We sell small gifts and desk toys online, mostly to adults who buy for themselves or for children of school age. We want a wind-up toy on wire legs that hops, skids and somersaults across a table. It has no battery and nothing to assemble. The fun lies in not knowing where it will go, so it must carry on when it lands upside down. Buyers also like to see the clockwork at work.

It travels by parcel post in a small carton and will be dropped, both in the post and off tables. Most returns of wind-up toys come from keys forced past the end of the wind, bent shafts and lost small pieces. It is used indoors, dry, on hard and smooth tables, and nobody will service it. Wire ends must not scratch a table or a hand.

| Need | Target or limit |
|---|---|
| Yearly volume | 50,000 |
| Price | €15 online; at most €3 from the factory |
| Size, ready to run | within 80 × 65 × 80 mm (length, width, height) |
| Mass | at most 45 g |
| Full wind | at most 6 turns, at most 0.1 N m |
| Run from a full wind | at least 5 s |
| Landing | keeps going either way up |
| Key forced when fully wound | 0.34 N m without damage |
| Knock on the key or on an exposed moving part | 20 N |
| Fall on the front end | 100 N |
| Pull on any piece that a child can grip | 90 N without coming off |

**Design reasoning**

**What a hop demands**

1. *A whirled weight moves the toy, not driven legs.* Cranked legs need a pivot and a link each, and a second set to work upside down. An off-centre weight shakes the whole body, so the legs can be plain springs.

2. *The weight turns about the body's long axis.* Its force then lifts and shoves sideways in turn. About an upright axis it would only shove.

3. *The weight has a moment of about 37 g mm.* At an estimated 3,000 rpm (314 rad/s) it pulls with 37 × 10⁻⁶ × 314² = 3.65 N, ten times the toy's own 0.35 N. The two are equal near 930 rpm, so the toy hops for most of a run. Lifting the weight takes 0.36 N mm.

4. *The weight is four steel plates of 1.6 mm.* One 6.4 mm block would need its 2.55 mm centre hole pierced through two and a half times its own width. Each plate reaches 11 mm from the shaft and clears the table by 9.7 mm.

**A motor that lies flat under the key**

5. *The spring is an open ribbon, 5 × 0.25 × 705 mm.* Its stiffness is 200,000 × 5 × 0.25³/12 ≈ 1,300 N mm². Five turns (31.4 rad) add 58 N mm to the 6 N mm left when run down, so the key feels about 65 N mm. The ribbon stores about 1 J.

6. *There is no barrel.* A 21 mm barrel would hold this ribbon, but it adds a drawn cup and a lid. The €3 limit decides: the ribbon's outer end clasps the frame's rear wall instead. The coil is some 26 mm wide, so it bulges out of the open sides of a frame only 12.6 mm wide, in full view.

7. *The key stands upright and the coil lies flat.* The motor is then 12 mm high. A coil standing across the body would need over 20 mm.

8. *A ratchet joins arbor and main wheel.* Three sprung clicks snap into twelve windows, so the key gives back 30° at most.

**153 turns from five**

9. *Three meshes step up 30.7 times:* 32:8, 23:9 and 24:8. Five turns of the key give 153 of the weight, about 6 s at a mean of 25 turns a second. Two meshes would need about 5.5 each, or 44 teeth on 8. At module 0.6 that wheel has a radius of 13.2 mm, but the rear wall is 10.8 mm from the key's axis.

10. *The last mesh is a crown wheel,* which turns the drive from upright to lengthwise. Its 24 teeth are bent down from 0.5 mm sheet.

11. *Torque suffices.* 65 N mm over 30.7 is 2.1 N mm at the weight. With an estimated 40% lost, 1.3 N mm remain against the 0.36 needed. The weight starts from a little over one turn of wind.

12. *Bearings are oiled holes in the sheet,* with a brass collar at the key and a brass bush at the weight. The weight shaft's inner bearing is a tongue bent up from the floor, 8.6 mm behind the bush's land, which saves a bracket.

**Legs that work either way up**

13. *Eight legs, four down and four up, come from four U-shaped wires.* Eight single wires could roll in their clips; a U can't. Seven clips on the leg carrier, a 0.5 mm plate, are curled over the wires and soldered.

14. *The wire is 1 mm stainless spring steel.* With the full 3.65 N pressing upward on one lower front boot, 23 mm out from its clip, the wire sees 84 N mm, or 855 MPa. A 0.8 mm wire would see 1,670 MPa, about its yield.

15. *Soft boots cover the wire ends.* Each is stretched over the wire, which is bent 82° inside it. A straight cap would hold by its stretch alone.

**Falls and forced keys**

16. *The key is die-cast in zinc,* stem and paddle in one. Forced with 0.34 N m, its least section, 11 mm², carries an estimated 120 MPa against a yield of about 220. It screws on to the arbor with M3, two diameters deep, and winding tightens it.

17. *The wound coil is the stop.* At about 78 N mm the ribbon sees 6 × 78/(5 × 0.25²) = 1,500 MPa, against a yield of 1,700.

18. *A fall on the nose goes into the bush.* The hub's rim meets it after 0.2 mm, while the pinion is still 0.8 mm from the tongue. 100 N on that 2.2 mm² ring is 46 MPa. It also bends the front wall by about 185 N mm, which is 225 MPa across the bush's hole. Soft strip would be near its yield and might take a small set, so the frame's strip is eighth-hard: it yields at about 380 MPa and should still stretch enough for the folds and the twisted lugs.

19. *The weight shaft is hardened to 36 HRC.* 20 N on the front edge of the plates, 8 mm from the middle of the bush's land, gives 160 N mm and 480 MPa in its 1.5 mm journal. The arbor is hardened too: knocked at the top of the paddle, its M3 root sees 20 × 24.3 = 486 N mm, about 360 MPa, and as headed it might bend. Class 8.8 yields at 640 MPa. Its foot is then annealed again by induction, so that it can be staked.

20. *The front legs spring back until the hub lands.* The lower boots reach 6 mm past the hub. Their wires give some 1.4 mm per newton, so each takes 4.3 N, 32 mm off its clip: 1,400 MPa against a yield of about 1,670. The upper legs give only 0.74 mm per newton, so they are splayed 62° and reach 3.3 mm, which is about 1,200 MPa. Splayed 46°, they would reach 7.4 mm and stay bent.

**Making 50,000 a year**

- Stamped: frame, leg carrier, wheels, ratchet plate and weight plates. The spur wheels' teeth are wider at the pitch circle than the sheet is thick, so they can be blanked. The weight shaft's two holes in the frame are drilled in line after folding.
- Die-cast zinc: the key, and two pinions in one with their pivots, which saves pressing on separate leaves.
- Headed: collar, bush, arbor, weight shaft, hub and rivet. Their diameters step so that each can be upset or extruded.
- CNC bent: the four leg wires and the mainspring. The spring is stress relieved and its hooks are annealed.
- Moulded: boots in TPE; separator and output pinion in acetal.
- Bought: strip, wire, solder and oil. There are no cables or hoses.

**Putting it together**

1. Stake the bush into the frame.
2. Stack the plates on their hub, rivet them and press in the shaft.
3. Hold the output pinion in a forked nest and press the shaft through it, up to its shoulder.
4. Slide spring, separator, main wheel and ratchet plate on to the arbor from below, and stake it.
5. Stake the second and crown wheels on their pinions.
6. Hold the three uprights in a comb and lower them into the frame.
7. Push the boots on to the wires. Stake the collar in the carrier, lay in the wires, close the clips and solder.
8. Lower the carrier. It meets the arbor, then the tapered lugs, then the pointed pivots. Twist the lugs and draw the comb.
9. Oil, screw on the key, run, and pack let down.

The twisted lugs aren't meant to be reopened; a faulty toy is replaced.

**Against the brief**

- Volume: to be tested in production; dies, moulds, heading and CNC bending suit it.
- Price: not costed; quotes must show the €3 before release. The missing barrel, the bent-up bearing and the one-piece pinions serve it.
- Size: met, 70 × 56 × 71 mm over the boots, within 80 × 65 × 80.
- Mass: met by estimate, 36 g of the 45 allowed.
- Wind: met by estimate, five turns and at most 0.08 N m, against limits of six and 0.1.
- Run: to be tested; estimated at 6 s.
- Either way up: to be tested. Inverted, the turning key clears the table by a little over 4 mm at its closest.
- Forced key: to be tested. The key holds by estimate; the ribbon's hooks are unproven.
- 20 N knock: to be tested. By estimate the weight shaft has a margin of two, and the hardened arbor one of 1.8. Staking the arbor's annealed foot has still to be tried. The main wheel and the coil stand out of the frame too, and a knock on them has yet to be worked out.
- 100 N fall: to be tested. By estimate the front wall has a margin of 1.7, and the front wires have one of 1.2 when the hub lands. A fall on a single boot may still leave its leg bent, as its wire yields at about 5 N. That stays open: the leg needs a stop or more spring, or the buyer must say whether it may be bent back by hand. The folds and the twisted lugs have still to be tried in eighth-hard strip.
- 90 N pull: missed. The boots are only pushed on, and 90 N on a boot's 11 mm² is 8 MPa, about where an ordinary soft TPE tears. They must be moulded in polyurethane round wire ends shaped to lock them in, which costs dearer moulds. The shape of that lock has to be worked out, and the boots must then pass the pull. So must the weight, which only the output pinion's press fit keeps from being pulled out: 90 N on its 15 mm² seat is 6 MPa, and that hold is unproven. The key, held by the collar's rim and the lugs, and the soldered legs must be pulled as well. Turned back while the weight is held, the key can unscrew: its thread needs a locking adhesive, which isn't in the model yet.
- Wire ends: covered, each 3 mm inside its boot's tip, but only while the boot stays on.
- Post: not shown. The carton has still to be designed, and drop-tested with the toy in it.
- Fingers: open gears, coil and weight can be touched as they turn. Whether they can pinch or hurt must be worked out before release.

Other trade-offs: the spring's outer loops round off at the first winding, which costs about a third of a turn. The crown wheel's arbor may sink only 0.05 mm, so the floor must be flat.

To the buyer: the model that follows doesn't yet have the locked boots. They hold up its release, because a child could choke on a loose one.

design.py (build123d, millimetres) builds the pieces and their assembly, and ends with product, the parts list, where each made piece names the folder of its shop programs. Its other words: bodies: what moves as one, the first standing still; joins: how the copies of a body hold; joints: a tree, each at 0 in the pose drawn; after: joints that move first; holds_by: the pair that keeps a setting, or hand, or load; couples: gears, screws, belts and cables; springs: their two ends; order: each copy with the way it comes from, and how far; show: about six seconds of the product at work; along: threaded on before the wire is fixed; bends: pressed aside as the other moves; yearly: how many are made in a year; spec: the ratings, loads, sizes and flows of such a product; drives: what moves each axis.

FILE: design.py
"""Wind-up tumbling toy: an open clockwork motor on eight wire legs whirls an off-centre weight."""
from math import acos, atan2, cos, degrees, hypot, pi, radians, sin, sqrt, tan

from build123d import *


# x runs from the key's axis towards the weight, z up the key.
DECK = 30  # top of the leg carrier
BASE = 18  # underside of the frame
FLOAT, ARBOR_FLOAT = 0.2, 0.25  # end float each way of the train and of the winding arbor; it is more than their folds, rims and shoulders can stray
PRESS = 0.05  # a knurled seat is this much larger than its hole
PLAY = 0.1  # on the diameter of running and riveted holes
EDGE, LEAD = 0.2, 0.3  # a broken edge, and a lead-in chamfer

# Train: 32:8, 23:9 and 24:8 step the key up 30.7 times. The stamped teeth are wider at the pitch circle than their sheet is thick.
MAIN_MODULE, MAIN_TEETH, SECOND_LEAVES = 0.6, 32, 8
MODULE, SECOND_TEETH, CROWN_LEAVES, CROWN_TEETH, OUTPUT_LEAVES = 0.5, 23, 9, 24, 8
PRESSURE_ANGLE, SHIFT, BACKLASH = 20, 0.3, 0.05  # pinions are shifted out and wheels in; backlash on each
LEAF_ADDENDUM = 0.9  # in modules; it leaves the pinions' leaves a land
SECOND_X = MAIN_MODULE * (MAIN_TEETH + SECOND_LEAVES) / 2
CROWN_X = SECOND_X + MODULE * (SECOND_TEETH + CROWN_LEAVES) / 2
SHAFT_Z = 20.7
PIVOT_D, PIVOT_POINT = 1.5, 0.4  # each pivot ends in a point that finds its hole
PIVOT_HOLE = PIVOT_D + PLAY

# Frame
FRAME_T, FRAME_W, REAR, FRONT = 0.7, 12.6, -11.5, 29.5
FLOOR = BASE + FRAME_T
LUG_W, LUG_Y, LUG_NECK, LUG_TIP, LUG_TWIST = 2, 2.2, 0.7, 0.3, 35  # two tapered lugs on each wall are twisted over the carrier
TONGUE_X, TONGUE_W, TONGUE_H = 22.9, 3.6, 5  # inner bearing of the weight shaft
WINDOW_FROM, WINDOW_TO, RELIEF = 21.8, 27.3, 0.9  # the opening that the tongue leaves in the floor; it ends 0.5 past the pinion at full float

# Leg carrier
CARRIER_T, CARRIER_OVER = 0.5, 0.8
CEILING = DECK - CARRIER_T
WING_FROM, WING_TO, WING_Y, WING_RISE, WING_CORNER = -4.5, 20.5, 11.5, 2, 0.8
REAR_CLIP, FRONT_CLIP, NOSE_CLIP = (-10.7, -8.1), (23.2, 25.2), (26.5, 28.6)  # from and to; each lip curls down to the deck behind its wires
BOW_CLIP_W = 2  # one more is lanced out of the deck, over the middle of the upper front wire
LANCE_GAP, LANCE_RELIEF = 0.05, (1.7, 0.8)  # beside that clip, and the slots at its fold
CLIP_BITE, CLIP_SEAM = 0.04, 0.08  # a closed clip is this much lower than the wires; the solder gap under its lip
SLOT_PLAY = 0.2  # round the frame's lugs
WEB_Y, TAIL_Y, NOSE_Y, NOSE_X = 6, 5.2, 4.2, 25.7  # half widths between the folds, behind the rear clips and at the nose, and where the nose begins

# Legs: each stretch is (heading from +x, rise, length); the last ends in the boot's heel, and the lower ones reach the table
WIRE_D, WIRE_BEND = 1, 2
WIRE_Z = DECK + WIRE_D / 2
OUTER_Y = FRAME_W / 2
INNER_Y = OUTER_Y - WIRE_D
LOWER_FRONT_X, LOWER_FRONT_SPLAY, LOWER_FRONT = 26.1, (47, 0, 3), (47, -58)
LOWER_REAR_X, LOWER_REAR = -12.5, (109, -56)
UPPER_FRONT_X, UPPER_FRONT_Y, UPPER_FRONT_THIGH, UPPER_FRONT = 30.5, 4.5, (62, 51, 18), (67, 41, 10)  # splayed, so that in a fall the weight's hub lands before these wires yield
UPPER_REAR_X, UPPER_REAR_THIGH, UPPER_REAR = -12.2, (123, 66, 22), (72, 70, 18.5)
# Each wire is a U with a left and a right leg, so it can't roll in its clips. The lower front one crosses as a raised bar at the ends of the wings;
# the upper front one sits in the clips of the nose, and the rear ones lie side by side behind the key
BAR_X, BAR_Z, BAR_FOOT_X, NOSE_BOW_X, REAR_BOW_X = 20.4, 33.4, 22, 23.7, -6.1

# Boots
BOOT_D, BOOT_SHANK, BOOT_TOE, BOOT_ANGLE, BOOT_BEND, BOOT_EDGE = 3.9, 8, 5.7, 82, 3, 0.6
BOOT_BORE, WIRE_TOE = 0.9, 4.6  # the boot is stretched over the wire, which follows its bend and ends this far past the heel
TOES = {"lower front": -12, "lower rear": -14, "upper front": 35, "upper rear": 170}  # turn of each boot on its wire, from +x

# Mainspring, run down: an even spiral that fills the frame, and whose outer coils bulge out of the near side in loops.
# It is 705 mm of round-edged strip, temper +C1900 (it yields at 1700 MPa), stress relieved, with its hooks annealed. Five turns wind it tight:
# 6 N mm rise to about 66, and it stores 1.05 J. Forced hard against the arbor, its inner coils are strained by 0.78%, which is 1510 MPa
RIBBON_T, RIBBON_W, RIBBON_Z, RIBBON_EDGE = 0.25, 5, 21.6, 0.1
COILS, LOOPS, LOOP_STEP = 16, 5, 1  # the loops run flat past the rear wall and the second pinion, and round off there when first wound
WIND_TURNS, PRELOAD_BEND = 5, 0.005  # curvature in 1/mm that is left when it has run down
HOOK_R, INNER_TAIL, OUTER_TAIL = 0.5, 0.35, 2.5

# Winding arbor, hardened to class 8.8, with its foot annealed again for staking. A notch in its hub takes the spring's hook; it opens downward on to a flat, so the coil slides on from below
HUB_D, HEAD_D, HOOK_WALL, HOOK_NOTCH_W = 4.6, 5.4, 0.6, 3.175  # the notch is one pass of a 1/8 inch cutter
FOOT_D, FOOT_Z, FLATS_D, FLATS_W, STAKED_D, STAKE_H = 2.8, 17.3, 4, 3, 5.2, 0.3
JOURNAL_D, KEY_Z = 4, 34.2
THREAD_D, THREAD_PITCH, THREAD_L, RUN_OUT = 3, 0.5, 7.2, 1  # M3, two diameters deep in the key
COLLAR_D, COLLAR_H, COLLAR_TOP_D = 9, 1.4, 5.6
COLLAR_SPIGOT_D, COLLAR_RIM_D = 5.4, 6

# Main wheel and ratchet: three clicks in twelve windows, so the key gives back 30 degrees at most
MAIN_T, MAIN_Z, MAIN_BORE, SEPARATOR_D, SEPARATOR_T = 0.7, 20, 6.4, 17, 0.8
RATCHET_T, RATCHET_HUB_D, CLICKS, CLICK_R, CLICK_W, ARM_R, ARM_ARC = 0.3, 6.8, 3, 6.3, 1.6, 4, 190
CLICK_FLAT, CLICK_BEND, CLICK_ANGLE, CLICK_TIP = 0.4, 1.2, 22, 1.5
WINDOWS, WINDOW_W, WINDOW_L = 12, 2.2, 1.8
RATCHET_Z = MAIN_Z - PLAY / 2 - RATCHET_T

# Second wheel, crown wheel and their pinions, each of which is cast in one with its arbor and pivots
SECOND_T, SECOND_Z, SECOND_LEAVES_TO, CROWN_LEAVES_FROM = 0.5, 27.7, 21.1, 26.3
WAIST_D, SHOULDER_D, SHOULDER_H, SLEEVE_D, BOSS_H, DRAFT = 1.8, 3.8, 0.7, 2.4, 0.3, 1
SEAT_FLATS, WHEEL_RIM = 2.8, (3.5, 0.3)  # a wheel sits on a hexagon, whose end is staked over it
CROWN_T, CROWN_Z, CROWN_TOOTH_W, CROWN_TIP_W, CROWN_TAPER = 0.5, 24.2, 0.8, 0.2, 0.85
CROWN_R = MODULE * CROWN_TEETH / 2
CROWN_TIP_Z = SHAFT_Z + MODULE * (OUTPUT_LEAVES / 2 + SHIFT - 1) - PLAY / 2  # a little deep, as the mesh lifts the wheel into its float
CROWN_SINK = 0.05  # its float downward: the arbor's foot meets the floor while the teeth still have backlash

# Weight shaft. A long bush bears it close to the weight and takes end-on knocks from the weight's hub
SHAFT_D, SHAFT_FROM, TAIL_D, PINION_SEAT_D, HUB_SEAT_D, HUB_SEAT_L = 1.5, 22.2, 1.1, 1.3, 1.6, 5.5  # the seats are measured over their knurls
OUTPUT_X, OUTPUT_FACE, OUTPUT_HUB_D, OUTPUT_BORE = 24.6, 2, 2.9, 1.2  # a fork backs the pinion in the gap behind it while the shaft is pressed in
BUSH_D, BUSH_FLANGE_D, BUSH_FLANGE_H, BUSH_RIM_D, BUSH_NOSE_D, BUSH_LAND, BUSH_RELIEF_D = 2.4, 3.6, 0.6, 2.9, 2.6, 2, 1.8

# Weight: four three-lobed plates
PLATE_T, PLATES, WEIGHT_X, WEIGHT_TURN = 1.6, 4, 34.8, 18
EYE_R, LOBE_R, LOBE_AT, LOBE_ANGLE, WAIST_R = 3.8, 4, 7, 37, 1.5
WEIGHT_HUB_D, WEIGHT_HUB_HEAD, WEIGHT_HUB_RIM = 2.6, (3.6, 0.9), (3.3, 0.4)
RIVET_AT, RIVET_D, RIVET_HEAD = 5.5, 1.5, (2.2, 0.3)
STACK = PLATES * PLATE_T
SHAFT_TO = WEIGHT_X + STACK + WEIGHT_HUB_HEAD[1]  # pressed in flush with the hub's head

# Key: its round stem runs into the paddle at full width, with a hollow in the front of the blend. The least section there is 11 mm2; overwinding loads it to 120 MPa.
# It is die-cast in one, as a curling die can't flare a rolled stem into its paddle
STEM_D, STEM_EDGE = 4.9, 0.3
TAP_L, DRILL_L, MOUTH_D, MOUTH_L = 8, 8.8, 3.2, 1.2
PADDLE_L, PADDLE_H, PADDLE_T, PADDLE_END_R, PADDLE_EDGE, PADDLE_Z, PADDLE_TURN = 34, 12, 1.2, 3, 0.4, 52.5, 78
PADDLE_HOLE_D, PADDLE_HOLE_AT, PADDLE_BACK = 3.5, 11.2, 1.2  # its middle lies this far behind the stem's axis
# oval sections of the blend: (below the paddle's centre, width, depth, behind the stem's axis)
BLEND = [(10, STEM_D, STEM_D, 0), (8, 5, 4.6, 0.1), (6, 5.4, 3.6, 0.6), (4, 6, 2, 1.1), (2, 6.4, 1, PADDLE_BACK)]
HOLLOW_AT, HOLLOW_L, HOLLOW_W, HOLLOW_DEPTH = 6, 4.6, 3, 3.2

UP = (Align.CENTER, Align.CENTER, Align.MIN)
SIDES = (1, -1)


def polar(r, angle):
    return r * cos(radians(angle)), r * sin(radians(angle))


def way(heading, rise, length=1):
    return Vector(*polar(cos(radians(rise)), heading), sin(radians(rise))) * length


def other_side(p):
    return Vector(p.X, -p.Y, p.Z)


def disc(d):
    with BuildSketch(mode=Mode.PRIVATE) as section:
        Circle(d / 2)
    return section.sketch


def toothed(module, teeth, shift, addendum=1, deeper=0):
    """An involute wheel's outline, with a tooth on +x."""
    pressure, pitch = radians(PRESSURE_ANGLE), module * teeth / 2
    base, root, tip = pitch * cos(pressure), pitch + module * (shift - 1.25) - deeper, pitch + module * (shift + addendum)
    thickness = module * (pi / 2 + 2 * shift * tan(pressure)) - BACKLASH

    def flank(r, side):
        roll = acos(min(base / r, 1))
        return polar(r, side * degrees(thickness / 2 / pitch + tan(pressure) - pressure - tan(roll) + roll))

    start = max(root, base)
    with BuildSketch(mode=Mode.PRIVATE) as tooth:
        with BuildLine():
            for side in SIDES:
                Line(flank(root - module, side), flank(start, side))
                ThreePointArc(*(flank(r, side) for r in (start, (start + tip) / 2, tip)))
            Line(flank(tip, -1), flank(tip, 1))
            Line(flank(root - module, -1), flank(root - module, 1))
        make_face()
    with BuildSketch(mode=Mode.PRIVATE) as wheel:
        Circle(root)
        with PolarLocations(0, teeth):
            add(tooth.sketch)
    return wheel.sketch


def swollen(d, head):
    """How long a shank of d must stand proud to be upset to this head."""
    return head[1] * (head[0] / d) ** 2


def flared(d, bore, rim):
    """The same for a tube."""
    return rim[1] * (rim[0] ** 2 - bore ** 2) / (d ** 2 - bore ** 2)


# ---- Frame and carrier

WALLS = (REAR + FRAME_T / 2, FRONT - FRAME_T / 2)
LUGS = [(x, side * LUG_Y) for x in WALLS for side in SIDES]


def lug(twist):
    """A root in the carrier's slot, a neck that is twisted, and a tapered tip."""
    with BuildPart(mode=Mode.PRIVATE) as part:
        Box(FRAME_T, LUG_W, CARRIER_T, align=UP)
        top = part.faces().sort_by(Axis.Z)[-1]
        if twist:
            add(Solid.extrude_linear_with_rotation(top, top.center(), (0, 0, LUG_NECK), twist))
        else:
            extrude(top, LUG_NECK)
        with BuildSketch(Plane.YZ.rotated((0, 0, twist)).shift_origin((0, 0, CARRIER_T + LUG_NECK))):
            Polygon((-LUG_W / 2, 0), (LUG_W / 2, 0), (LUG_W / 2 - LEAD, LUG_TIP), (LEAD - LUG_W / 2, LUG_TIP), align=None)
        extrude(amount=FRAME_T / 2, both=True)
    return part.part


def make_frame(twisted=True):
    height, mid = CEILING - BASE, FRAME_T / 2
    with BuildPart() as frame:
        with BuildSketch(Plane.XZ):
            with BuildLine():
                FilletPolyline((WALLS[0], height), (WALLS[0], mid), (WALLS[1], mid), (WALLS[1], height), radius=3 * mid)
            trace(line_width=FRAME_T)
        extrude(amount=FRAME_W / 2, both=True)
        # the tongue is lanced out of the floor, and the pinion dips into its window
        with BuildSketch():
            with Locations((WINDOW_FROM, 0)):
                Rectangle(WINDOW_TO - WINDOW_FROM, TONGUE_W + 2 * RELIEF, align=(Align.MIN, Align.CENTER))
        extrude(amount=FRAME_T, mode=Mode.SUBTRACT)
        with BuildSketch(Plane.XZ):
            with BuildLine():
                FilletPolyline((WINDOW_FROM, mid), (TONGUE_X + mid, mid), (TONGUE_X + mid, TONGUE_H), radius=3 * mid)
            trace(line_width=FRAME_T)
        extrude(amount=TONGUE_W / 2, both=True)
        with Locations(*((x, y, height) for x, y in LUGS)):
            add(lug(LUG_TWIST * twisted))
        with BuildSketch():
            Circle((FOOT_D + PLAY) / 2)
            with Locations((SECOND_X, 0), (CROWN_X, 0)):
                Circle(PIVOT_HOLE / 2)
        extrude(amount=FRAME_T, mode=Mode.SUBTRACT)
        for x, d in ((TONGUE_X, TAIL_D + PLAY), (FRONT - FRAME_T, BUSH_D + PLAY)):
            with BuildSketch(Plane.YZ.offset(x)):
                with Locations((0, SHAFT_Z - BASE)):
                    Circle(d / 2)
            extrude(amount=FRAME_T, mode=Mode.SUBTRACT)
    return frame.part


FOLD_R = (WIRE_D + CARRIER_T) / 2  # mid-line radius of the carrier's folds
FOLD_Y = OUTER_Y + FOLD_R
CLIP_DROP = (WIRE_D - CLIP_BITE) / 2 - CLIP_SEAM
CLIP_UPRIGHT = FOLD_R * pi + CLIP_DROP  # of a clip round one wire
CLIPS = [(*REAR_CLIP, OUTER_Y, WIRE_D), (*FRONT_CLIP, OUTER_Y, 0), (*NOSE_CLIP, UPPER_FRONT_Y, 0)]  # from, to, y of the outer wire, and the lip's flat over a second one
BOW_WINDOW = (NOSE_BOW_X - LEAD, NOSE_BOW_X + FOLD_R * pi / 2 + CLIP_UPRIGHT)


def clip_section(root, at, flat, closed):
    """A clip runs out along the deck from root to its wire, and curls back over it. It stands upright until the wires are in."""
    mid, curl = CARRIER_T / 2, FOLD_R - CLIP_BITE / 2
    with BuildSketch(mode=Mode.PRIVATE) as section:
        with BuildLine():
            foot = Line((root, mid), (at, mid))
            if closed:
                lip = JernArc(foot @ 1, foot % 1, curl, 180)
                if flat:
                    lip = PolarLine(lip @ 1, flat, direction=lip % 1)
                hem = JernArc(lip @ 1, lip % 1, curl, 90)
                PolarLine(hem @ 1, CLIP_DROP, direction=hem % 1)
            else:
                fold = JernArc(foot @ 1, foot % 1, FOLD_R, 90)
                PolarLine(fold @ 1, CLIP_UPRIGHT + flat, direction=fold % 1)
        trace(line_width=CARRIER_T)
    return section.sketch


def make_carrier(closed=True):
    mid, wing = CARRIER_T / 2, CARRIER_T / 2 + WING_RISE
    with BuildPart() as carrier:
        with BuildSketch() as web:
            for start, end, half in ((REAR - CARRIER_OVER, 0, TAIL_Y), (REAR_CLIP[0], NOSE_X, WEB_Y), (0, FRONT + CARRIER_OVER, NOSE_Y)):
                with Locations((start, 0)):
                    Rectangle(end - start, 2 * half, align=(Align.MIN, Align.CENTER))
            ends = web.vertices().group_by(Axis.X)
            fillet(ends[0] + ends[-1], WING_CORNER)
            with Locations((BOW_WINDOW[0], 0)):
                for length, gap in ((BOW_WINDOW[1] - BOW_WINDOW[0], LANCE_GAP), LANCE_RELIEF):
                    Rectangle(length, BOW_CLIP_W + 2 * gap, align=(Align.MIN, Align.CENTER), mode=Mode.SUBTRACT)
        extrude(amount=CARRIER_T)
        # raised edges
        with BuildSketch(Plane.YZ.offset(WING_FROM)):
            with BuildLine():
                FilletPolyline((-WING_Y, wing), (-FOLD_Y, wing), (-FOLD_Y, mid), (FOLD_Y, mid), (FOLD_Y, wing), (WING_Y, wing), radius=FOLD_R)
            trace(line_width=CARRIER_T)
        extrude(amount=WING_TO - WING_FROM)
        corners = carrier.edges().filter_by(Axis.Z).group_by(Axis.Y)
        fillet(corners[0] + corners[-1], WING_CORNER)
        # clips at the edges, and the one in the nose's window
        for start, end, y, flat in CLIPS:
            with BuildSketch(Plane.YZ.offset(start)):
                add(clip_section(NOSE_Y, y, flat, closed))
                mirror(about=Plane.YZ)
            extrude(amount=end - start)
        with BuildSketch(Plane.XZ):
            add(clip_section(BOW_WINDOW[0], NOSE_BOW_X, 0, closed))
        extrude(amount=BOW_CLIP_W / 2, both=True)
        with BuildSketch():
            Circle((COLLAR_SPIGOT_D + PLAY) / 2)
            with Locations((SECOND_X, 0), (CROWN_X, 0)):
                Circle(PIVOT_HOLE / 2)
            with Locations(*LUGS):
                Rectangle(FRAME_T + SLOT_PLAY, LUG_W + SLOT_PLAY)
        extrude(amount=CARRIER_T, mode=Mode.SUBTRACT)
    return carrier.part


def make_collar(staked=True):
    bore, rim = JOURNAL_D + PLAY, (COLLAR_RIM_D, STAKE_H)
    with BuildPart() as collar:
        with BuildSketch(Plane.XZ):
            with BuildLine():
                Polyline((COLLAR_TOP_D / 2, COLLAR_H), (0, COLLAR_H), (0, 0), (COLLAR_D / 2, 0), (COLLAR_D / 2, COLLAR_H / 3))
                TangentArc((COLLAR_TOP_D / 2, COLLAR_H), (COLLAR_D / 2, COLLAR_H / 3), tangent=(1, 0))
            make_face()
        revolve()
        with Locations(-Plane.XY):
            Cylinder(COLLAR_SPIGOT_D / 2, CARRIER_T + (0 if staked else flared(COLLAR_SPIGOT_D, bore, rim)), align=UP)
        if staked:
            with Locations((0, 0, -CARRIER_T - STAKE_H)):
                Cylinder(COLLAR_RIM_D / 2, STAKE_H, align=UP)
        Hole(bore / 2)
        chamfer(collar.faces().sort_by(Axis.Z)[0].inner_wires()[0].edges(), LEAD)
    return collar.part


BUSH_L = WEIGHT_X - WEIGHT_HUB_RIM[1] - FLOAT - FRONT


def make_bush(staked=True):
    rim = (BUSH_RIM_D, STAKE_H)
    with BuildPart() as bush:
        Cylinder(BUSH_FLANGE_D / 2, BUSH_FLANGE_H, align=UP)
        fillet(bush.edges().sort_by(Axis.Z)[-1], EDGE)
        Cylinder(BUSH_NOSE_D / 2, BUSH_L, align=UP)
        with Locations(-Plane.XY):
            Cylinder(BUSH_D / 2, FRAME_T + (0 if staked else flared(BUSH_D, BUSH_RELIEF_D, rim)), align=UP)
        if staked:
            with Locations((0, 0, -FRAME_T - STAKE_H)):
                Cylinder(BUSH_RIM_D / 2, STAKE_H, align=UP)
        with Locations((0, 0, BUSH_L)):
            CounterSinkHole((SHAFT_D + PLAY) / 2, (SHAFT_D + PLAY) / 2 + EDGE, counter_sink_angle=60)
        with Locations((0, 0, BUSH_L - BUSH_LAND)):
            Cylinder(BUSH_RELIEF_D / 2, BUSH_L, align=(Align.CENTER, Align.CENTER, Align.MAX), mode=Mode.SUBTRACT)
    return bush.part


# ---- Legs and boots


def boot_line(toe=BOOT_TOE):
    """The boot's mid-line: its mouth is the origin, the wire comes down z, the toe points to +x."""
    heel = Vector(0, 0, -BOOT_SHANK)
    with BuildLine(mode=Mode.PRIVATE) as line:
        FilletPolyline((0, 0, 0), heel, heel + way(0, BOOT_ANGLE - 90, toe), radius=BOOT_BEND)
    return line.wire()


def boot_place(heel, along, turn):
    forward = Vector(1, 0, 0) - along * along.X
    return Plane(heel - along * BOOT_SHANK, forward.rotate(Axis((0, 0, 0), along), turn), -along).location


def to_floor(root, heading, rise, turn):
    """The heel of a lower leg whose boot stands on the table."""
    along = way(heading, rise)
    sole = boot_line().moved(boot_place(root, along, turn)).bounding_box().min.Z - BOOT_D / 2
    return root + along * (sole / -along.Z)


# The corners of the left (+y) legs, from the carrier out to the heel
lower_front = [start := Vector(LOWER_FRONT_X, OUTER_Y, WIRE_Z), root := start + way(*LOWER_FRONT_SPLAY), to_floor(root, *LOWER_FRONT, TOES["lower front"])]
lower_rear = [root := Vector(LOWER_REAR_X, OUTER_Y, WIRE_Z), to_floor(root, *LOWER_REAR, TOES["lower rear"])]
upper_front = [root := Vector(UPPER_FRONT_X, UPPER_FRONT_Y, WIRE_Z), knee := root + way(*UPPER_FRONT_THIGH), knee + way(*UPPER_FRONT)]
upper_rear = [root := Vector(UPPER_REAR_X, INNER_Y, WIRE_Z), knee := root + way(*UPPER_REAR_THIGH), knee + way(*UPPER_REAR)]
LEGS = {"lower front": lower_front, "lower rear": lower_rear, "upper front": upper_front, "upper rear": upper_rear}


def leg(name):
    """Its corners, and the wire's end in the boot's toe."""
    *_, before, heel = LEGS[name]
    return [*LEGS[name], boot_line(WIRE_TOE).moved(boot_place(heel, (heel - before).normalized(), TOES[name])) @ 1]


def bow(half):
    return [other_side(p) for p in reversed(half)] + half


LOWER_FRONT_WIRE = bow([Vector(BAR_X, OUTER_Y, BAR_Z), Vector(BAR_FOOT_X, OUTER_Y, WIRE_Z), *leg("lower front")])
LOWER_REAR_WIRE = bow([Vector(REAR_BOW_X + WIRE_D, OUTER_Y, WIRE_Z), *leg("lower rear")])
UPPER_FRONT_WIRE = bow([Vector(NOSE_BOW_X, UPPER_FRONT_Y, WIRE_Z), *leg("upper front")])
UPPER_REAR_WIRE = bow([Vector(REAR_BOW_X, INNER_Y, WIRE_Z), *leg("upper rear")])


def wire_bends(corners):
    return [BOOT_BEND, *[WIRE_BEND] * (len(corners) - 4), BOOT_BEND]


def bent_wire(corners):
    with BuildPart() as wire:
        with BuildLine() as line:
            FilletPolyline(*corners, radius=wire_bends(corners))
        with BuildSketch(Plane(corners[0], z_dir=corners[1] - corners[0])):
            Circle(WIRE_D / 2)
        sweep(path=line.wire())
        chamfer(wire.faces().filter_by(GeomType.PLANE).edges(), EDGE)
    return wire.part


def make_lower_front_legs():
    return bent_wire(LOWER_FRONT_WIRE)


def make_lower_rear_legs():
    return bent_wire(LOWER_REAR_WIRE)


def make_upper_front_legs():
    return bent_wire(UPPER_FRONT_WIRE)


def make_upper_rear_legs():
    return bent_wire(UPPER_REAR_WIRE)


def boot_hole():
    with BuildPart(mode=Mode.PRIVATE) as hole:
        with BuildSketch():
            Circle(BOOT_BORE / 2)
        sweep(path=boot_line(WIRE_TOE))
        with Locations(-Plane.XY):
            Cone(WIRE_D / 2 + LEAD, BOOT_BORE / 2, 2 * LEAD, align=UP)
    return hole.part


def make_boot():
    line = boot_line()
    with BuildPart() as boot:
        with BuildSketch():
            Circle(BOOT_D / 2)
        sweep(path=line)
        fillet(boot.faces().sort_by(Axis.Z)[-1].edges(), BOOT_EDGE)
        with Locations(Plane(line @ 1, x_dir=(0, 1, 0), z_dir=line % 1)):
            Sphere(BOOT_D / 2, arc_size1=0, align=UP)
        add(boot_hole(), mode=Mode.SUBTRACT)
    return boot.part


def boot_places():
    for name, corners in LEGS.items():
        heel, along = corners[-1], (corners[-1] - corners[-2]).normalized()
        yield boot_place(heel, along, TOES[name])
        yield boot_place(other_side(heel), other_side(along), -TOES[name])


# ---- Motor

EYE_COIL_R = (HUB_D + PLAY + RIBBON_T) / 2
HOOK_X = RIBBON_T / 2 - HOOK_R  # centre of the inner hook, whose tail lies on the notch's wall
HOOK_Y = sqrt((EYE_COIL_R - HOOK_R) ** 2 - HOOK_X ** 2)
RIBBON_START = Vector(HOOK_X + HOOK_R, HOOK_Y - INNER_TAIL)
COIL_PITCH = (-WALLS[0] - HOOK_R - EYE_COIL_R) / COILS  # the last coil ends at the rear wall
CLASP_Y = FRAME_W / 2 - sqrt((HOOK_R - RIBBON_T / 2) ** 2 - (FRAME_T / 2) ** 2)  # the clasp's two bends sit on the wall's edges


def ribbon_steps():
    """The ribbon from its inner end: (length, 0) for a straight, (radius, angle) for a bend to the left."""
    hook = degrees(atan2(HOOK_Y, HOOK_X))
    steps = [(INNER_TAIL, 0), (HOOK_R, hook), (EYE_COIL_R, 180 - hook), (EYE_COIL_R, 180), (EYE_COIL_R + COIL_PITCH / 2, 180)]
    for k in range(1, COILS):
        radius, loop = EYE_COIL_R + k * COIL_PITCH, k + LOOPS + 1 - COILS
        flat = [(loop * LOOP_STEP, 0)] if loop > 0 else []
        steps += [*flat, (radius, 180), *flat, (radius + COIL_PITCH / 2, 180)]
    # the end runs along the rear wall and clasps it round both edges, so that overwinding can't unroll it
    return steps + [(CLASP_Y, 0), (HOOK_R, -180), (2 * CLASP_Y, 0), (HOOK_R, -180), (OUTER_TAIL, 0)]


def make_mainspring():
    start, heading = RIBBON_START + (0, 0, RIBBON_W / 2), Vector(0, 1, 0)
    with BuildPart() as spring:
        with BuildSketch(Plane(start, x_dir=(0, 0, 1), z_dir=heading)):
            RectangleRounded(RIBBON_W, RIBBON_T, RIBBON_EDGE)
        with BuildLine(Plane.XY.offset(start.Z)) as line:
            at = RIBBON_START
            for size, angle in ribbon_steps():
                run = JernArc(at, heading, size, angle) if angle else Line(at, at + heading * size)
                at, heading = Vector((run @ 1).X, (run @ 1).Y), run % 1
        sweep(path=line.wire())
    return spring.part


HUB_FROM, HUB_TO, ARBOR_SHOULDER = RIBBON_Z - PLAY / 2, RIBBON_Z + RIBBON_W + EDGE, CEILING - STAKE_H - ARBOR_FLOAT
ARBOR_STEPS = [(FOOT_D, FOOT_Z), (FLATS_D, FLOOR + ARBOR_FLOAT), (HUB_D, RATCHET_Z + RATCHET_T), (HEAD_D, HUB_TO), (JOURNAL_D, ARBOR_SHOULDER), (THREAD_D, KEY_Z), (0, KEY_Z + THREAD_L)]


def flatted(d, play=0):
    with BuildSketch(mode=Mode.PRIVATE) as section:
        Circle((d + play) / 2)
        Rectangle(2 * d, FLATS_W + play, mode=Mode.INTERSECT)
    return section.sketch


def hub_section():
    """A small flat leaves room for the bend of the spring's hook."""
    with BuildSketch(mode=Mode.PRIVATE) as section:
        Circle(HUB_D / 2)
        with Locations((0, FLATS_W / 2 + HOOK_WALL)):
            Rectangle(HUB_D, HUB_D, align=(Align.CENTER, Align.MIN), mode=Mode.SUBTRACT)
    return section.sketch


def make_arbor(staked=True):
    with BuildPart() as arbor:
        for (d, start), (_, end) in zip(ARBOR_STEPS, ARBOR_STEPS[1:]):
            with BuildSketch(Plane.XY.offset(start)):
                add(hub_section() if d == HUB_D else disc(d))
            extrude(amount=end - start)
        ends = arbor.faces().sort_by(Axis.Z)
        chamfer(ends[0].edges() + ends[-1].edges(), 2 * EDGE)
        # two flats drive the ratchet plate and the separator
        with BuildSketch(Plane.XY.offset(HUB_FROM)):
            Circle(HEAD_D / 2)
            Rectangle(HEAD_D, FLATS_W, mode=Mode.SUBTRACT)
        extrude(amount=FOOT_Z - HUB_FROM, mode=Mode.SUBTRACT)
        # the spring's notch
        with BuildSketch(Plane.XZ.offset(-FLATS_W / 2)):
            with Locations((HOOK_NOTCH_W / 2, (HUB_FROM + HUB_TO) / 2)):
                SlotCenterToCenter(HUB_TO - HUB_FROM, HOOK_NOTCH_W, rotation=90)
        extrude(amount=-HUB_D, mode=Mode.SUBTRACT)
        if staked:
            with BuildSketch(Plane.XY.offset(RATCHET_Z)):
                Circle(STAKED_D / 2)
                Rectangle(STAKED_D, FLATS_W / 2, mode=Mode.INTERSECT)
            extrude(amount=-STAKE_H)
    return arbor.part


def make_separator():
    """It keeps the coils above the second pinion, and the main wheel turns on its spigot."""
    with BuildPart() as separator:
        Cylinder(SEPARATOR_D / 2, SEPARATOR_T, align=UP)
        with Locations(-Plane.XY):
            Cylinder((MAIN_BORE - PLAY) / 2, MAIN_T + PLAY, align=UP)
        extrude(flatted(HUB_D, PLAY / 2), 2 * SEPARATOR_T, both=True, mode=Mode.SUBTRACT)
    return separator.part


CLICK_REACH = CLICK_FLAT + (CLICK_BEND + RATCHET_T) * sin(radians(CLICK_ANGLE)) + CLICK_TIP * cos(radians(CLICK_ANGLE))


def make_main_wheel():
    with BuildPart() as wheel:
        extrude(toothed(MAIN_MODULE, MAIN_TEETH, -SHIFT).rotate(Axis.Z, 180 / MAIN_TEETH), MAIN_T, dir=(0, 0, 1))
        Hole(MAIN_BORE / 2)
        with BuildSketch():
            with PolarLocations(0, WINDOWS):
                with Locations((CLICK_R, -WINDOW_L / 2)):
                    RectangleRounded(WINDOW_W, WINDOW_L, (WINDOW_W - CLICK_W) / 2)
        extrude(amount=MAIN_T, mode=Mode.SUBTRACT)
    return wheel.part


def ratchet_outline():
    """The flat part of the ratchet plate: a hub, and spiral arms that end where their tips turn up. A tip ends square to its circle."""
    with BuildSketch(mode=Mode.PRIVATE) as arm:
        with BuildLine():
            CenterArc((CLICK_R - ARM_R, -CLICK_REACH), ARM_R, -ARM_ARC, ARM_ARC)
        trace(line_width=CLICK_W)
    with BuildSketch(mode=Mode.PRIVATE) as plate:
        Circle(RATCHET_HUB_D / 2)
        with PolarLocations(0, CLICKS):
            add(arm.sketch)
        fillet(plate.vertices().filter_by(lambda v: hypot(v.X, v.Y) < CLICK_R - CLICK_W), RATCHET_T)
        add(flatted(FLATS_D, PLAY / 2), mode=Mode.SUBTRACT)
    return plate.sketch


def make_ratchet():
    with BuildPart(mode=Mode.PRIVATE) as tip:
        with BuildSketch(Plane.YZ.offset(CLICK_R)):
            with BuildLine():
                flat = Line((-CLICK_REACH, RATCHET_T / 2), (CLICK_FLAT - CLICK_REACH, RATCHET_T / 2))
                bend = JernArc(flat @ 1, flat % 1, CLICK_BEND + RATCHET_T / 2, CLICK_ANGLE)
                PolarLine(bend @ 1, CLICK_TIP, direction=bend % 1)
            trace(line_width=RATCHET_T)
        extrude(amount=CLICK_W / 2, both=True)
    with BuildPart() as ratchet:
        extrude(ratchet_outline(), RATCHET_T, dir=(0, 0, 1))
        with PolarLocations(0, CLICKS):
            add(tip.part)
    return ratchet.part


def hexagon(flats):
    with BuildSketch(mode=Mode.PRIVATE) as section:
        RegularPolygon(flats / 2, 6, major_radius=False)
    return section.sketch


def stake_height():
    """How far the hexagon stands proud of its wheel before it is staked."""
    sleeve = disc(SLEEVE_D).area
    return WHEEL_RIM[1] * (disc(WHEEL_RIM[0]).area - sleeve) / (hexagon(SEAT_FLATS).area - sleeve)


def cast_arbor(steps):
    """Two pointed pivots, and between them the steps, of which the first and last are the sleeves that bear on the plates: (section, from z, to z), and the draft of a long one."""
    with BuildPart() as arbor:
        with BuildSketch(Plane.XY.offset(BASE - PLAY - PIVOT_POINT)):
            Circle(PIVOT_D / 2)
        extrude(amount=DECK - BASE + 2 * (PLAY + PIVOT_POINT))
        chamfer(arbor.edges().filter_by(GeomType.CIRCLE), PIVOT_POINT)
        for section, start, end, *draft in steps:
            with BuildSketch(Plane.XY.offset(start)):
                add(section)
            extrude(amount=end - start, taper=sum(draft))
    return arbor.part


FOOTING, HEADROOM = FLOOR + FLOAT, CEILING - FLOAT


def make_second_pinion(staked=True):
    top = SECOND_Z + SECOND_T
    return cast_arbor([
        (disc(SLEEVE_D), FOOTING, FOOTING + BOSS_H),
        (toothed(MAIN_MODULE, SECOND_LEAVES, SHIFT, LEAF_ADDENDUM), FOOTING + BOSS_H, SECOND_LEAVES_TO),
        (disc(WAIST_D), SECOND_LEAVES_TO, SECOND_Z - SHOULDER_H),
        (disc(SHOULDER_D), SECOND_Z - SHOULDER_H, SECOND_Z),
        (hexagon(SEAT_FLATS), SECOND_Z, top),
        (disc(WHEEL_RIM[0]), top, top + WHEEL_RIM[1]) if staked else (hexagon(SEAT_FLATS), top, top + stake_height()),
        (disc(SLEEVE_D), top, HEADROOM)])


def make_crown_pinion(staked=True):
    return cast_arbor([
        (disc(SLEEVE_D), CROWN_Z, FLOOR + CROWN_SINK, DRAFT),
        (disc(WHEEL_RIM[0]), CROWN_Z - WHEEL_RIM[1], CROWN_Z) if staked else (hexagon(SEAT_FLATS), CROWN_Z - stake_height(), CROWN_Z),
        (hexagon(SEAT_FLATS), CROWN_Z, CROWN_Z + CROWN_T),
        (disc(SHOULDER_D), CROWN_Z + CROWN_T, CROWN_LEAVES_FROM),
        (toothed(MODULE, CROWN_LEAVES, SHIFT, LEAF_ADDENDUM), CROWN_LEAVES_FROM, HEADROOM - BOSS_H),
        (disc(SLEEVE_D), HEADROOM - BOSS_H, HEADROOM)])


OUTPUT_TO = FRONT - FRAME_T - STAKE_H - FLOAT


def make_output_pinion():
    with BuildPart() as pinion:
        # its gaps go down to the hub, clear of the crown's tips
        extrude(toothed(MODULE, OUTPUT_LEAVES, SHIFT, LEAF_ADDENDUM, deeper=FLOAT), OUTPUT_FACE, dir=(0, 0, 1))
        Cylinder(OUTPUT_HUB_D / 2, OUTPUT_TO - OUTPUT_X, align=UP)
        Hole(OUTPUT_BORE / 2)
    return pinion.part


# Tail pivot and pinion's seat pass the bush with room, and only the knurls are tight in their holes: (diameter, from x)
SHAFT_STEPS = [(TAIL_D, SHAFT_FROM), (PINION_SEAT_D, OUTPUT_X), (SHAFT_D, OUTPUT_TO), (HUB_SEAT_D, SHAFT_TO - HUB_SEAT_L), (0, SHAFT_TO)]


def make_weight_shaft():
    with BuildPart() as shaft:
        for (d, start), (_, end) in zip(SHAFT_STEPS, SHAFT_STEPS[1:]):
            with BuildSketch(Plane.XY.offset(start - SHAFT_FROM)):
                Circle(d / 2)
            extrude(amount=end - start)
        ends = shaft.faces().sort_by(Axis.Z)
        chamfer(ends[0].edges() + ends[-1].edges(), LEAD)
    return shaft.part


def make_second_wheel():
    with BuildPart() as wheel:
        extrude(toothed(MODULE, SECOND_TEETH, -SHIFT), SECOND_T, dir=(0, 0, 1))
        extrude(hexagon(SEAT_FLATS + PLAY / 2), SECOND_T, dir=(0, 0, 1), mode=Mode.SUBTRACT)
    return wheel.part


CROWN_BEND = CROWN_T / 2
CROWN_DISC_R = CROWN_R - CROWN_T - CROWN_BEND
CROWN_DROP = CROWN_Z - CROWN_TIP_Z


def make_crown_wheel():
    with BuildPart(mode=Mode.PRIVATE) as tooth:
        with BuildSketch(Plane.XZ):
            with BuildLine():
                FilletPolyline((CROWN_DISC_R - CROWN_T, CROWN_T / 2), (CROWN_R, CROWN_T / 2), (CROWN_R, -CROWN_DROP), radius=CROWN_BEND + CROWN_T / 2)
            trace(line_width=CROWN_T)
        extrude(amount=CROWN_TOOTH_W / 2, both=True)
        with BuildSketch(Plane.YZ):
            with Locations((0, -CROWN_DROP)):
                Polygon(*((side * w / 2, h) for side in SIDES for w, h in ((CROWN_TIP_W, 0), (CROWN_TOOTH_W, CROWN_TAPER), (CROWN_TOOTH_W, 2 * CROWN_DROP))[::side]), align=None)
        extrude(amount=2 * CROWN_R, mode=Mode.INTERSECT)
    with BuildPart() as crown:
        Cylinder(CROWN_DISC_R, CROWN_T, align=UP)
        with PolarLocations(0, CROWN_TEETH):
            add(tooth.part)
        extrude(hexagon(SEAT_FLATS + PLAY / 2), CROWN_T, dir=(0, 0, 1), mode=Mode.SUBTRACT)
    return crown.part


# ---- Weight


def make_weight_plate():
    with BuildPart() as plate:
        with BuildSketch() as outline:
            with BuildLine(mode=Mode.PRIVATE) as rim:
                CenterArc((0, 0), LOBE_AT, -LOBE_ANGLE, 2 * LOBE_ANGLE)
            SlotArc(rim.wire(), 2 * LOBE_R)
            Circle(EYE_R)
            fillet(outline.vertices().sort_by_distance((0, 0, 0)).filter_by(lambda v: abs(hypot(v.X, v.Y) - EYE_R) < PRESS), WAIST_R)
            Circle((WEIGHT_HUB_D - PRESS) / 2, mode=Mode.SUBTRACT)
            with Locations((RIVET_AT, 0)):
                Circle((RIVET_D + PLAY) / 2, mode=Mode.SUBTRACT)
        extrude(amount=PLATE_T)
    return plate.part


def make_weight_hub(staked=True):
    bore = HUB_SEAT_D - PRESS
    with BuildPart() as hub:
        Cylinder(WEIGHT_HUB_HEAD[0] / 2, WEIGHT_HUB_HEAD[1], align=UP)
        fillet(hub.edges().sort_by(Axis.Z)[-1], 2 * EDGE)
        with Locations(-Plane.XY):
            Cylinder(WEIGHT_HUB_D / 2, STACK + (0 if staked else flared(WEIGHT_HUB_D, bore, WEIGHT_HUB_RIM)), align=UP)
        if staked:
            with Locations((0, 0, -STACK - WEIGHT_HUB_RIM[1])):
                Cylinder(WEIGHT_HUB_RIM[0] / 2, WEIGHT_HUB_RIM[1], align=UP)
        Hole(bore / 2)
    return hub.part


def make_rivet(staked=True):
    d, h = RIVET_HEAD
    with BuildPart() as rivet:
        with Locations(-Plane.XY):
            Cylinder(RIVET_D / 2, STACK + (0 if staked else swollen(RIVET_D, RIVET_HEAD)), align=UP)
        Cylinder(d / 2, h, align=UP)
        fillet(rivet.edges().sort_by(Axis.Z)[-1], EDGE)
        if staked:
            with Locations((0, 0, -STACK - h)):
                Cylinder(d / 2, h, align=UP)
            fillet(rivet.edges().sort_by(Axis.Z)[0], EDGE)
    return rivet.part


# ---- Key


KEY_FOOT = KEY_Z - PADDLE_Z


def paddle_outline():
    end, high = PADDLE_L / 2 - PADDLE_END_R, PADDLE_H / 2
    sweep_r = (end ** 2 + high ** 2 - PADDLE_END_R ** 2) / (2 * (high - PADDLE_END_R))
    with BuildSketch(mode=Mode.PRIVATE) as outline:
        with Locations((0, high - sweep_r)):
            Circle(sweep_r)
        with Locations((0, sweep_r - high)):
            Circle(sweep_r, mode=Mode.INTERSECT)
        tips = outline.vertices().sort_by(Axis.X)
        fillet([tips[0], tips[-1]], PADDLE_END_R)
        with Locations((PADDLE_HOLE_AT, 0)):
            Circle(PADDLE_HOLE_D / 2, mode=Mode.SUBTRACT)
    return outline.sketch


def across_stem(y, behind=0):
    return Plane((0, y, -behind), x_dir=(0, 0, -1), z_dir=(0, 1, 0))


def key_hollow():
    with BuildPart(mode=Mode.PRIVATE) as hollow:
        with BuildSketch(Plane((0, -HOLLOW_AT, STEM_D / 2))):
            Ellipse(HOLLOW_W / 2, HOLLOW_L / 2)
        with BuildSketch(Plane((0, -HOLLOW_AT, STEM_D / 2 - HOLLOW_DEPTH))):
            Ellipse(HOLLOW_W / 3, HOLLOW_L / 3)
        loft()
        fillet(hollow.faces().sort_by(Axis.Z)[0].edges(), PADDLE_EDGE)
    return hollow.part


def make_key(tapped=True):
    """It lies as it is cast: the paddle's centre under the origin, its face to +z, and the stem along -y."""
    with BuildPart() as key:
        with BuildSketch(Plane.XY.offset(-PADDLE_BACK)):
            add(paddle_outline())
        extrude(amount=PADDLE_T / 2, both=True)
        fillet(key.faces().filter_by(Axis.Z).edges(), PADDLE_EDGE)
        for below, width, depth, behind in BLEND:
            with BuildSketch(across_stem(-below, behind)):
                Ellipse(depth / 2, width / 2)
        loft()
        with BuildSketch(across_stem(KEY_FOOT)):
            Circle(STEM_D / 2)
        extrude(amount=-BLEND[0][0] - KEY_FOOT)
        chamfer(key.faces().sort_by(Axis.Y)[0].edges(), STEM_EDGE)
        add(key_hollow(), mode=Mode.SUBTRACT)
        # M3, with a mouth that clears the run-out of the arbor's thread
        if tapped:
            with Locations(across_stem(KEY_FOOT)):
                for d, depth in ((THREAD_D - THREAD_PITCH, DRILL_L), (THREAD_D, TAP_L), (MOUTH_D, MOUTH_L)):
                    Cylinder(d / 2, depth, align=UP, mode=Mode.SUBTRACT)
    return key.part


def on_shaft(x, turn=0):
    """A place on the weight shaft, with z along it and x towards the weight's heavy side."""
    return Pos(x, 0, SHAFT_Z) * Rot(turn, 0, 0) * Plane((0, 0, 0), (0, -1, 0), (1, 0, 0)).location

if __name__ == "__main__":
    boot, plate = make_boot(), make_weight_plate()
    assembly = Compound(children=[
        Pos(0, 0, BASE) * make_frame(),  # Frame-1
        Pos(0, 0, CEILING) * make_carrier(),  # Leg carrier-1
        Pos(0, 0, DECK) * make_collar(),  # Collar-1
        on_shaft(FRONT) * make_bush(),  # Bush-1
        Location() * make_lower_front_legs(),  # Lower front legs-1
        Location() * make_lower_rear_legs(),  # Lower rear legs-1
        Location() * make_upper_front_legs(),  # Upper front legs-1
        Location() * make_upper_rear_legs(),  # Upper rear legs-1
        *[place * boot for place in boot_places()],  # Boot
        Pos(0, 0, RIBBON_Z) * make_mainspring(),  # Mainspring-1
        Location() * make_arbor(),  # Winding arbor-1
        Pos(0, 0, MAIN_Z + MAIN_T + PLAY / 2) * make_separator(),  # Separator-1
        Pos(0, 0, MAIN_Z) * make_main_wheel(),  # Main wheel-1
        Pos(0, 0, RATCHET_Z) * make_ratchet(),  # Ratchet plate-1
        Pos(0, 0, PADDLE_Z) * Rot(0, 0, PADDLE_TURN) * Rot(90, 0, 0) * make_key(),  # Key-1
        Pos(SECOND_X, 0, 0) * make_second_pinion(),  # Second pinion-1
        Pos(SECOND_X, 0, SECOND_Z) * make_second_wheel(),  # Second wheel-1
        Pos(CROWN_X, 0, 0) * make_crown_pinion(),  # Crown pinion-1
        Pos(CROWN_X, 0, CROWN_Z) * make_crown_wheel(),  # Crown wheel-1
        on_shaft(OUTPUT_X, 180 / OUTPUT_LEAVES) * make_output_pinion(),  # Output pinion-1
        on_shaft(SHAFT_FROM) * make_weight_shaft(),  # Weight shaft-1
        *[on_shaft(WEIGHT_X + k * PLATE_T, WEIGHT_TURN) * plate for k in range(PLATES)],  # Weight plate
        on_shaft(WEIGHT_X + STACK) * make_weight_hub(),  # Weight hub-1
        on_shaft(WEIGHT_X + STACK, WEIGHT_TURN) * Pos(RIVET_AT, 0, 0) * make_rivet(),  # Rivet-1
    ])


def piece(name, material, finish, **more):
    return name, {"folder": name.lower().replace(" ", "_"), "material": material, "finish": finish, **more}


RED = "#a8242c"
PLATE_COPIES = [f"Weight plate-{k + 1}" for k in range(PLATES)]
WIRE_PIECES = [f"{name.capitalize()} legs" for name in LEGS]
WIRES = [f"{name}-1" for name in WIRE_PIECES]
BOOT_WIRES = [wire for wire in WIRES for _ in SIDES]
ABOVE, BELOW, AHEAD = [0, 0, 1], [0, 0, -1], [1, 0, 0]
WOUND = 360 * WIND_TURNS

product = {
    "name": "Wind-up tumbling wire-leg toy",
    "yearly": 50000,
    "pieces": dict([
        piece("Frame", "stainless steel 304", "stainless steel", set=True),  # eighth-hard strip
        piece("Leg carrier", "stainless steel 304", "stainless steel", set=True),
        piece("Collar", "brass C260", "nickel", set=True),
        piece("Bush", "brass C260", "brass", set=True),
        *(piece(name, "stainless spring steel 301", "stainless steel") for name in WIRE_PIECES),
        piece("Boot", "TPE", RED + " plastic"),  # soft, 70 Shore A
        piece("Mainspring", "stainless spring steel 301", "stainless steel", flexible=True),
        piece("Winding arbor", "bolt steel 23MnB4", "nickel", set=True, threads=[{"male": True, "d": THREAD_D, "pitch": THREAD_PITCH, "from": [0, 0, KEY_Z + THREAD_L], "to": [0, 0, KEY_Z + RUN_OUT]}]),
        piece("Separator", "acetal (POM)", "black plastic"),
        piece("Main wheel", "steel DC01", "nickel"),
        piece("Ratchet plate", "stainless spring steel 301", "stainless steel", flexible=True),
        piece("Key", "zinc", RED + " paint", threads=[{"male": False, "d": THREAD_D, "pitch": THREAD_PITCH, "from": [0, KEY_FOOT + MOUTH_L, 0], "to": [0, KEY_FOOT + TAP_L, 0]}]),
        piece("Second pinion", "zinc", "zinc", set=True),
        piece("Second wheel", "steel DC01", "nickel"),
        piece("Crown pinion", "zinc", "zinc", set=True),
        piece("Crown wheel", "steel DC01", "nickel"),
        piece("Output pinion", "acetal (POM)", "black plastic"),
        piece("Weight shaft", "bolt steel 23MnB4", "nickel"),
        piece("Weight plate", "steel DC01", "nickel"),
        piece("Weight hub", "brass C260", "nickel", set=True),
        piece("Rivet", "cold-heading steel C10C", "nickel", set=True),
    ]),
    "bodies": {
        "frame": ["Frame-1"],
        "main wheel": ["Main wheel-1"],
        "key": ["Winding arbor-1", "Separator-1", "Ratchet plate-1", "Key-1"],
        "second wheel": ["Second pinion-1", "Second wheel-1"],
        "crown wheel": ["Crown pinion-1", "Crown wheel-1"],
        "weight": ["Weight shaft-1", "Output pinion-1", *PLATE_COPIES, "Weight hub-1", "Rivet-1"],
    },
    "joins": [
        ["Frame-1", "Leg carrier-1", "stake"],  # the lugs are twisted, which puts no end load on the walls
        ["Collar-1", "Leg carrier-1", "stake"],
        ["Bush-1", "Frame-1", "stake"],
        # the clips are curled shut over the wires; lead-free solder then fills them, ties each lip to the deck and runs along the wires that lie on it
        *(["Leg carrier-1", wire, "solder"] for wire in WIRES),
        *([f"Boot-{k + 1}", wire, "press"] for k, wire in enumerate(BOOT_WIRES)),
        ["Winding arbor-1", "Ratchet plate-1", "stake"],
        ["Second pinion-1", "Second wheel-1", "stake"],
        ["Crown pinion-1", "Crown wheel-1", "stake"],
        ["Weight shaft-1", "Output pinion-1", "press"],
        ["Weight shaft-1", "Weight hub-1", "press"],
        *([pin, PLATE_COPIES[0], "stake"] for pin in ("Weight hub-1", "Rivet-1")),
    ],
    # "wind" turns the key clockwise against the ratchet while a finger holds the weight; in "run" wheel and key turn back together.
    # "wind" goes one way only and ends when the spring is tight, and the wheel moves on by the range of "run" with each winding
    "joints": [
        {"name": "run", "type": "hinge", "on": "frame", "moves": "main wheel", "at": [0, 0, MAIN_Z], "axis": ABOVE, "range": [0, WOUND], "after": {"wind": WOUND}},
        {"name": "wind", "type": "hinge", "on": "main wheel", "moves": "key", "at": [0, 0, MAIN_Z], "axis": BELOW, "holds_by": ["Ratchet plate-1", "Main wheel-1"]},
        {"name": "second", "type": "hinge", "on": "frame", "moves": "second wheel", "at": [SECOND_X, 0, SECOND_Z], "axis": ABOVE},
        {"name": "crown", "type": "hinge", "on": "frame", "moves": "crown wheel", "at": [CROWN_X, 0, CROWN_Z], "axis": ABOVE},
        {"name": "whirl", "type": "hinge", "on": "frame", "moves": "weight", "at": [FRONT, 0, SHAFT_Z], "axis": AHEAD},
    ],
    "couples": [
        {"follows": "second", "drive": "run", "ratio": -MAIN_TEETH / SECOND_LEAVES, "between": ["Second pinion-1", "Main wheel-1"]},
        {"follows": "crown", "drive": "second", "ratio": -SECOND_TEETH / CROWN_LEAVES, "between": ["Crown pinion-1", "Second wheel-1"]},
        {"follows": "whirl", "drive": "crown", "ratio": -CROWN_TEETH / OUTPUT_LEAVES, "between": ["Output pinion-1", "Crown wheel-1"]},
    ],
    # The only drive is the clockwork: the spring turns the main wheel through arbor and ratchet. There are no cables, boards or sensors.
    # It starts the weight from 1.2 turns of wind, and a full wind lasts about 6 s, from 3000 rpm at the weight down to 750.
    # Its torque falls from "peak" as it runs down, and "rated" and "speed" stand for the means of a run
    "drives": [{"joint": "run", "by": ["Mainspring-1", "Main wheel-1"], "rated": 0.034, "peak": 0.066, "speed": 300}],
    "bends": [["Ratchet plate-1", "Main wheel-1"]],
    "springs": [{"copy": "Mainspring-1", "from": ["frame", [WALLS[0] + HOOK_R, CLASP_Y - OUTER_TAIL, RIBBON_Z + RIBBON_W / 2]], "to": ["key", [RIBBON_START.X, RIBBON_START.Y, RIBBON_Z + RIBBON_W / 2]]}],
    "order": [
        {"put": ["Frame-1"]},
        {"put": ["Bush-1"], "from": AHEAD, "travel": 5},
        {"group": "weight", "steps": [
            {"put": ["Weight hub-1"]},
            *({"put": [copy], "from": [-1, 0, 0], "travel": 10} for copy in reversed(PLATE_COPIES)),
            {"put": ["Rivet-1"], "from": AHEAD, "travel": 10},
            {"put": ["Weight shaft-1"], "from": [-1, 0, 0], "travel": 10}]},
        {"put": ["Output pinion-1"], "from": ABOVE, "travel": 15},  # in a forked nest, which takes the press force off the tongue
        {"put": ["@weight"], "from": AHEAD, "travel": 15},  # until the shaft's shoulder meets the pinion
        {"group": "motor", "steps": [
            {"put": ["Winding arbor-1"]},
            *({"put": [copy], "from": BELOW, "travel": 12} for copy in ("Mainspring-1", "Separator-1", "Main wheel-1", "Ratchet plate-1"))]},
        {"group": "second", "steps": [{"put": ["Second pinion-1"]}, {"put": ["Second wheel-1"], "from": ABOVE, "travel": 5}]},
        {"group": "crown", "steps": [{"put": ["Crown pinion-1"]}, {"put": ["Crown wheel-1"], "from": BELOW, "travel": 10}]},
        # a comb grips the three arbors from the open side, and holds them upright until the carrier is on
        {"group": "train", "steps": [{"put": ["@motor"]}, *({"put": [group], "from": AHEAD, "travel": 10} for group in ("@second", "@crown"))]},
        {"put": ["@train"], "from": ABOVE, "travel": 15},
        # each boot is pushed up its wire and round the bend, which holds it and sets its turn
        *({"group": wire, "steps": [{"put": [wire]}, *({"put": [f"Boot-{k + 1}"], "along": wire} for k, on in enumerate(BOOT_WIRES) if on == wire)]} for wire in WIRES),
        {"group": "legs", "steps": [
            {"put": ["Leg carrier-1"]},
            {"put": ["Collar-1"], "from": ABOVE, "travel": 5},
            *({"put": ["@" + wire], "from": ABOVE, "travel": 35} for wire in WIRES)]},
        {"put": ["@legs"], "from": ABOVE, "travel": 45},  # it meets the key's arbor first, then the lugs, then the pivots; coils, pivots, bush and teeth are oiled
        {"put": ["Key-1"], "from": ABOVE, "travel": 10},  # screwed home on the arbor's shoulder; winding tightens it
    ],
    "show": [{"move": {"wind": WOUND}, "seconds": 2}, {"move": {"run": 24}, "seconds": 1.5}, {"move": {"run": WOUND}, "seconds": 4, "steady": True}],
    "spec": {"size": [75, 50, 70], "grams": 36, "loads": [
        {"joint": "wind", "newton_metres": 0.34},  # a hand that goes on turning when the spring is tight; winding itself takes 0.08 at most
        {"on": "Key-1", "newtons": 20, "way": AHEAD, "at": [0, 0, PADDLE_Z]},  # a knock on the key
        {"on": PLATE_COPIES[1], "newtons": 20, "way": BELOW, "at": [WEIGHT_X + STACK / 2, 0, SHAFT_Z + EYE_R]},  # one on the weight
        {"on": "Weight hub-1", "newtons": 100, "way": [-1, 0, 0], "at": [SHAFT_TO, 0, SHAFT_Z]}]},  # and a fall on its nose
}
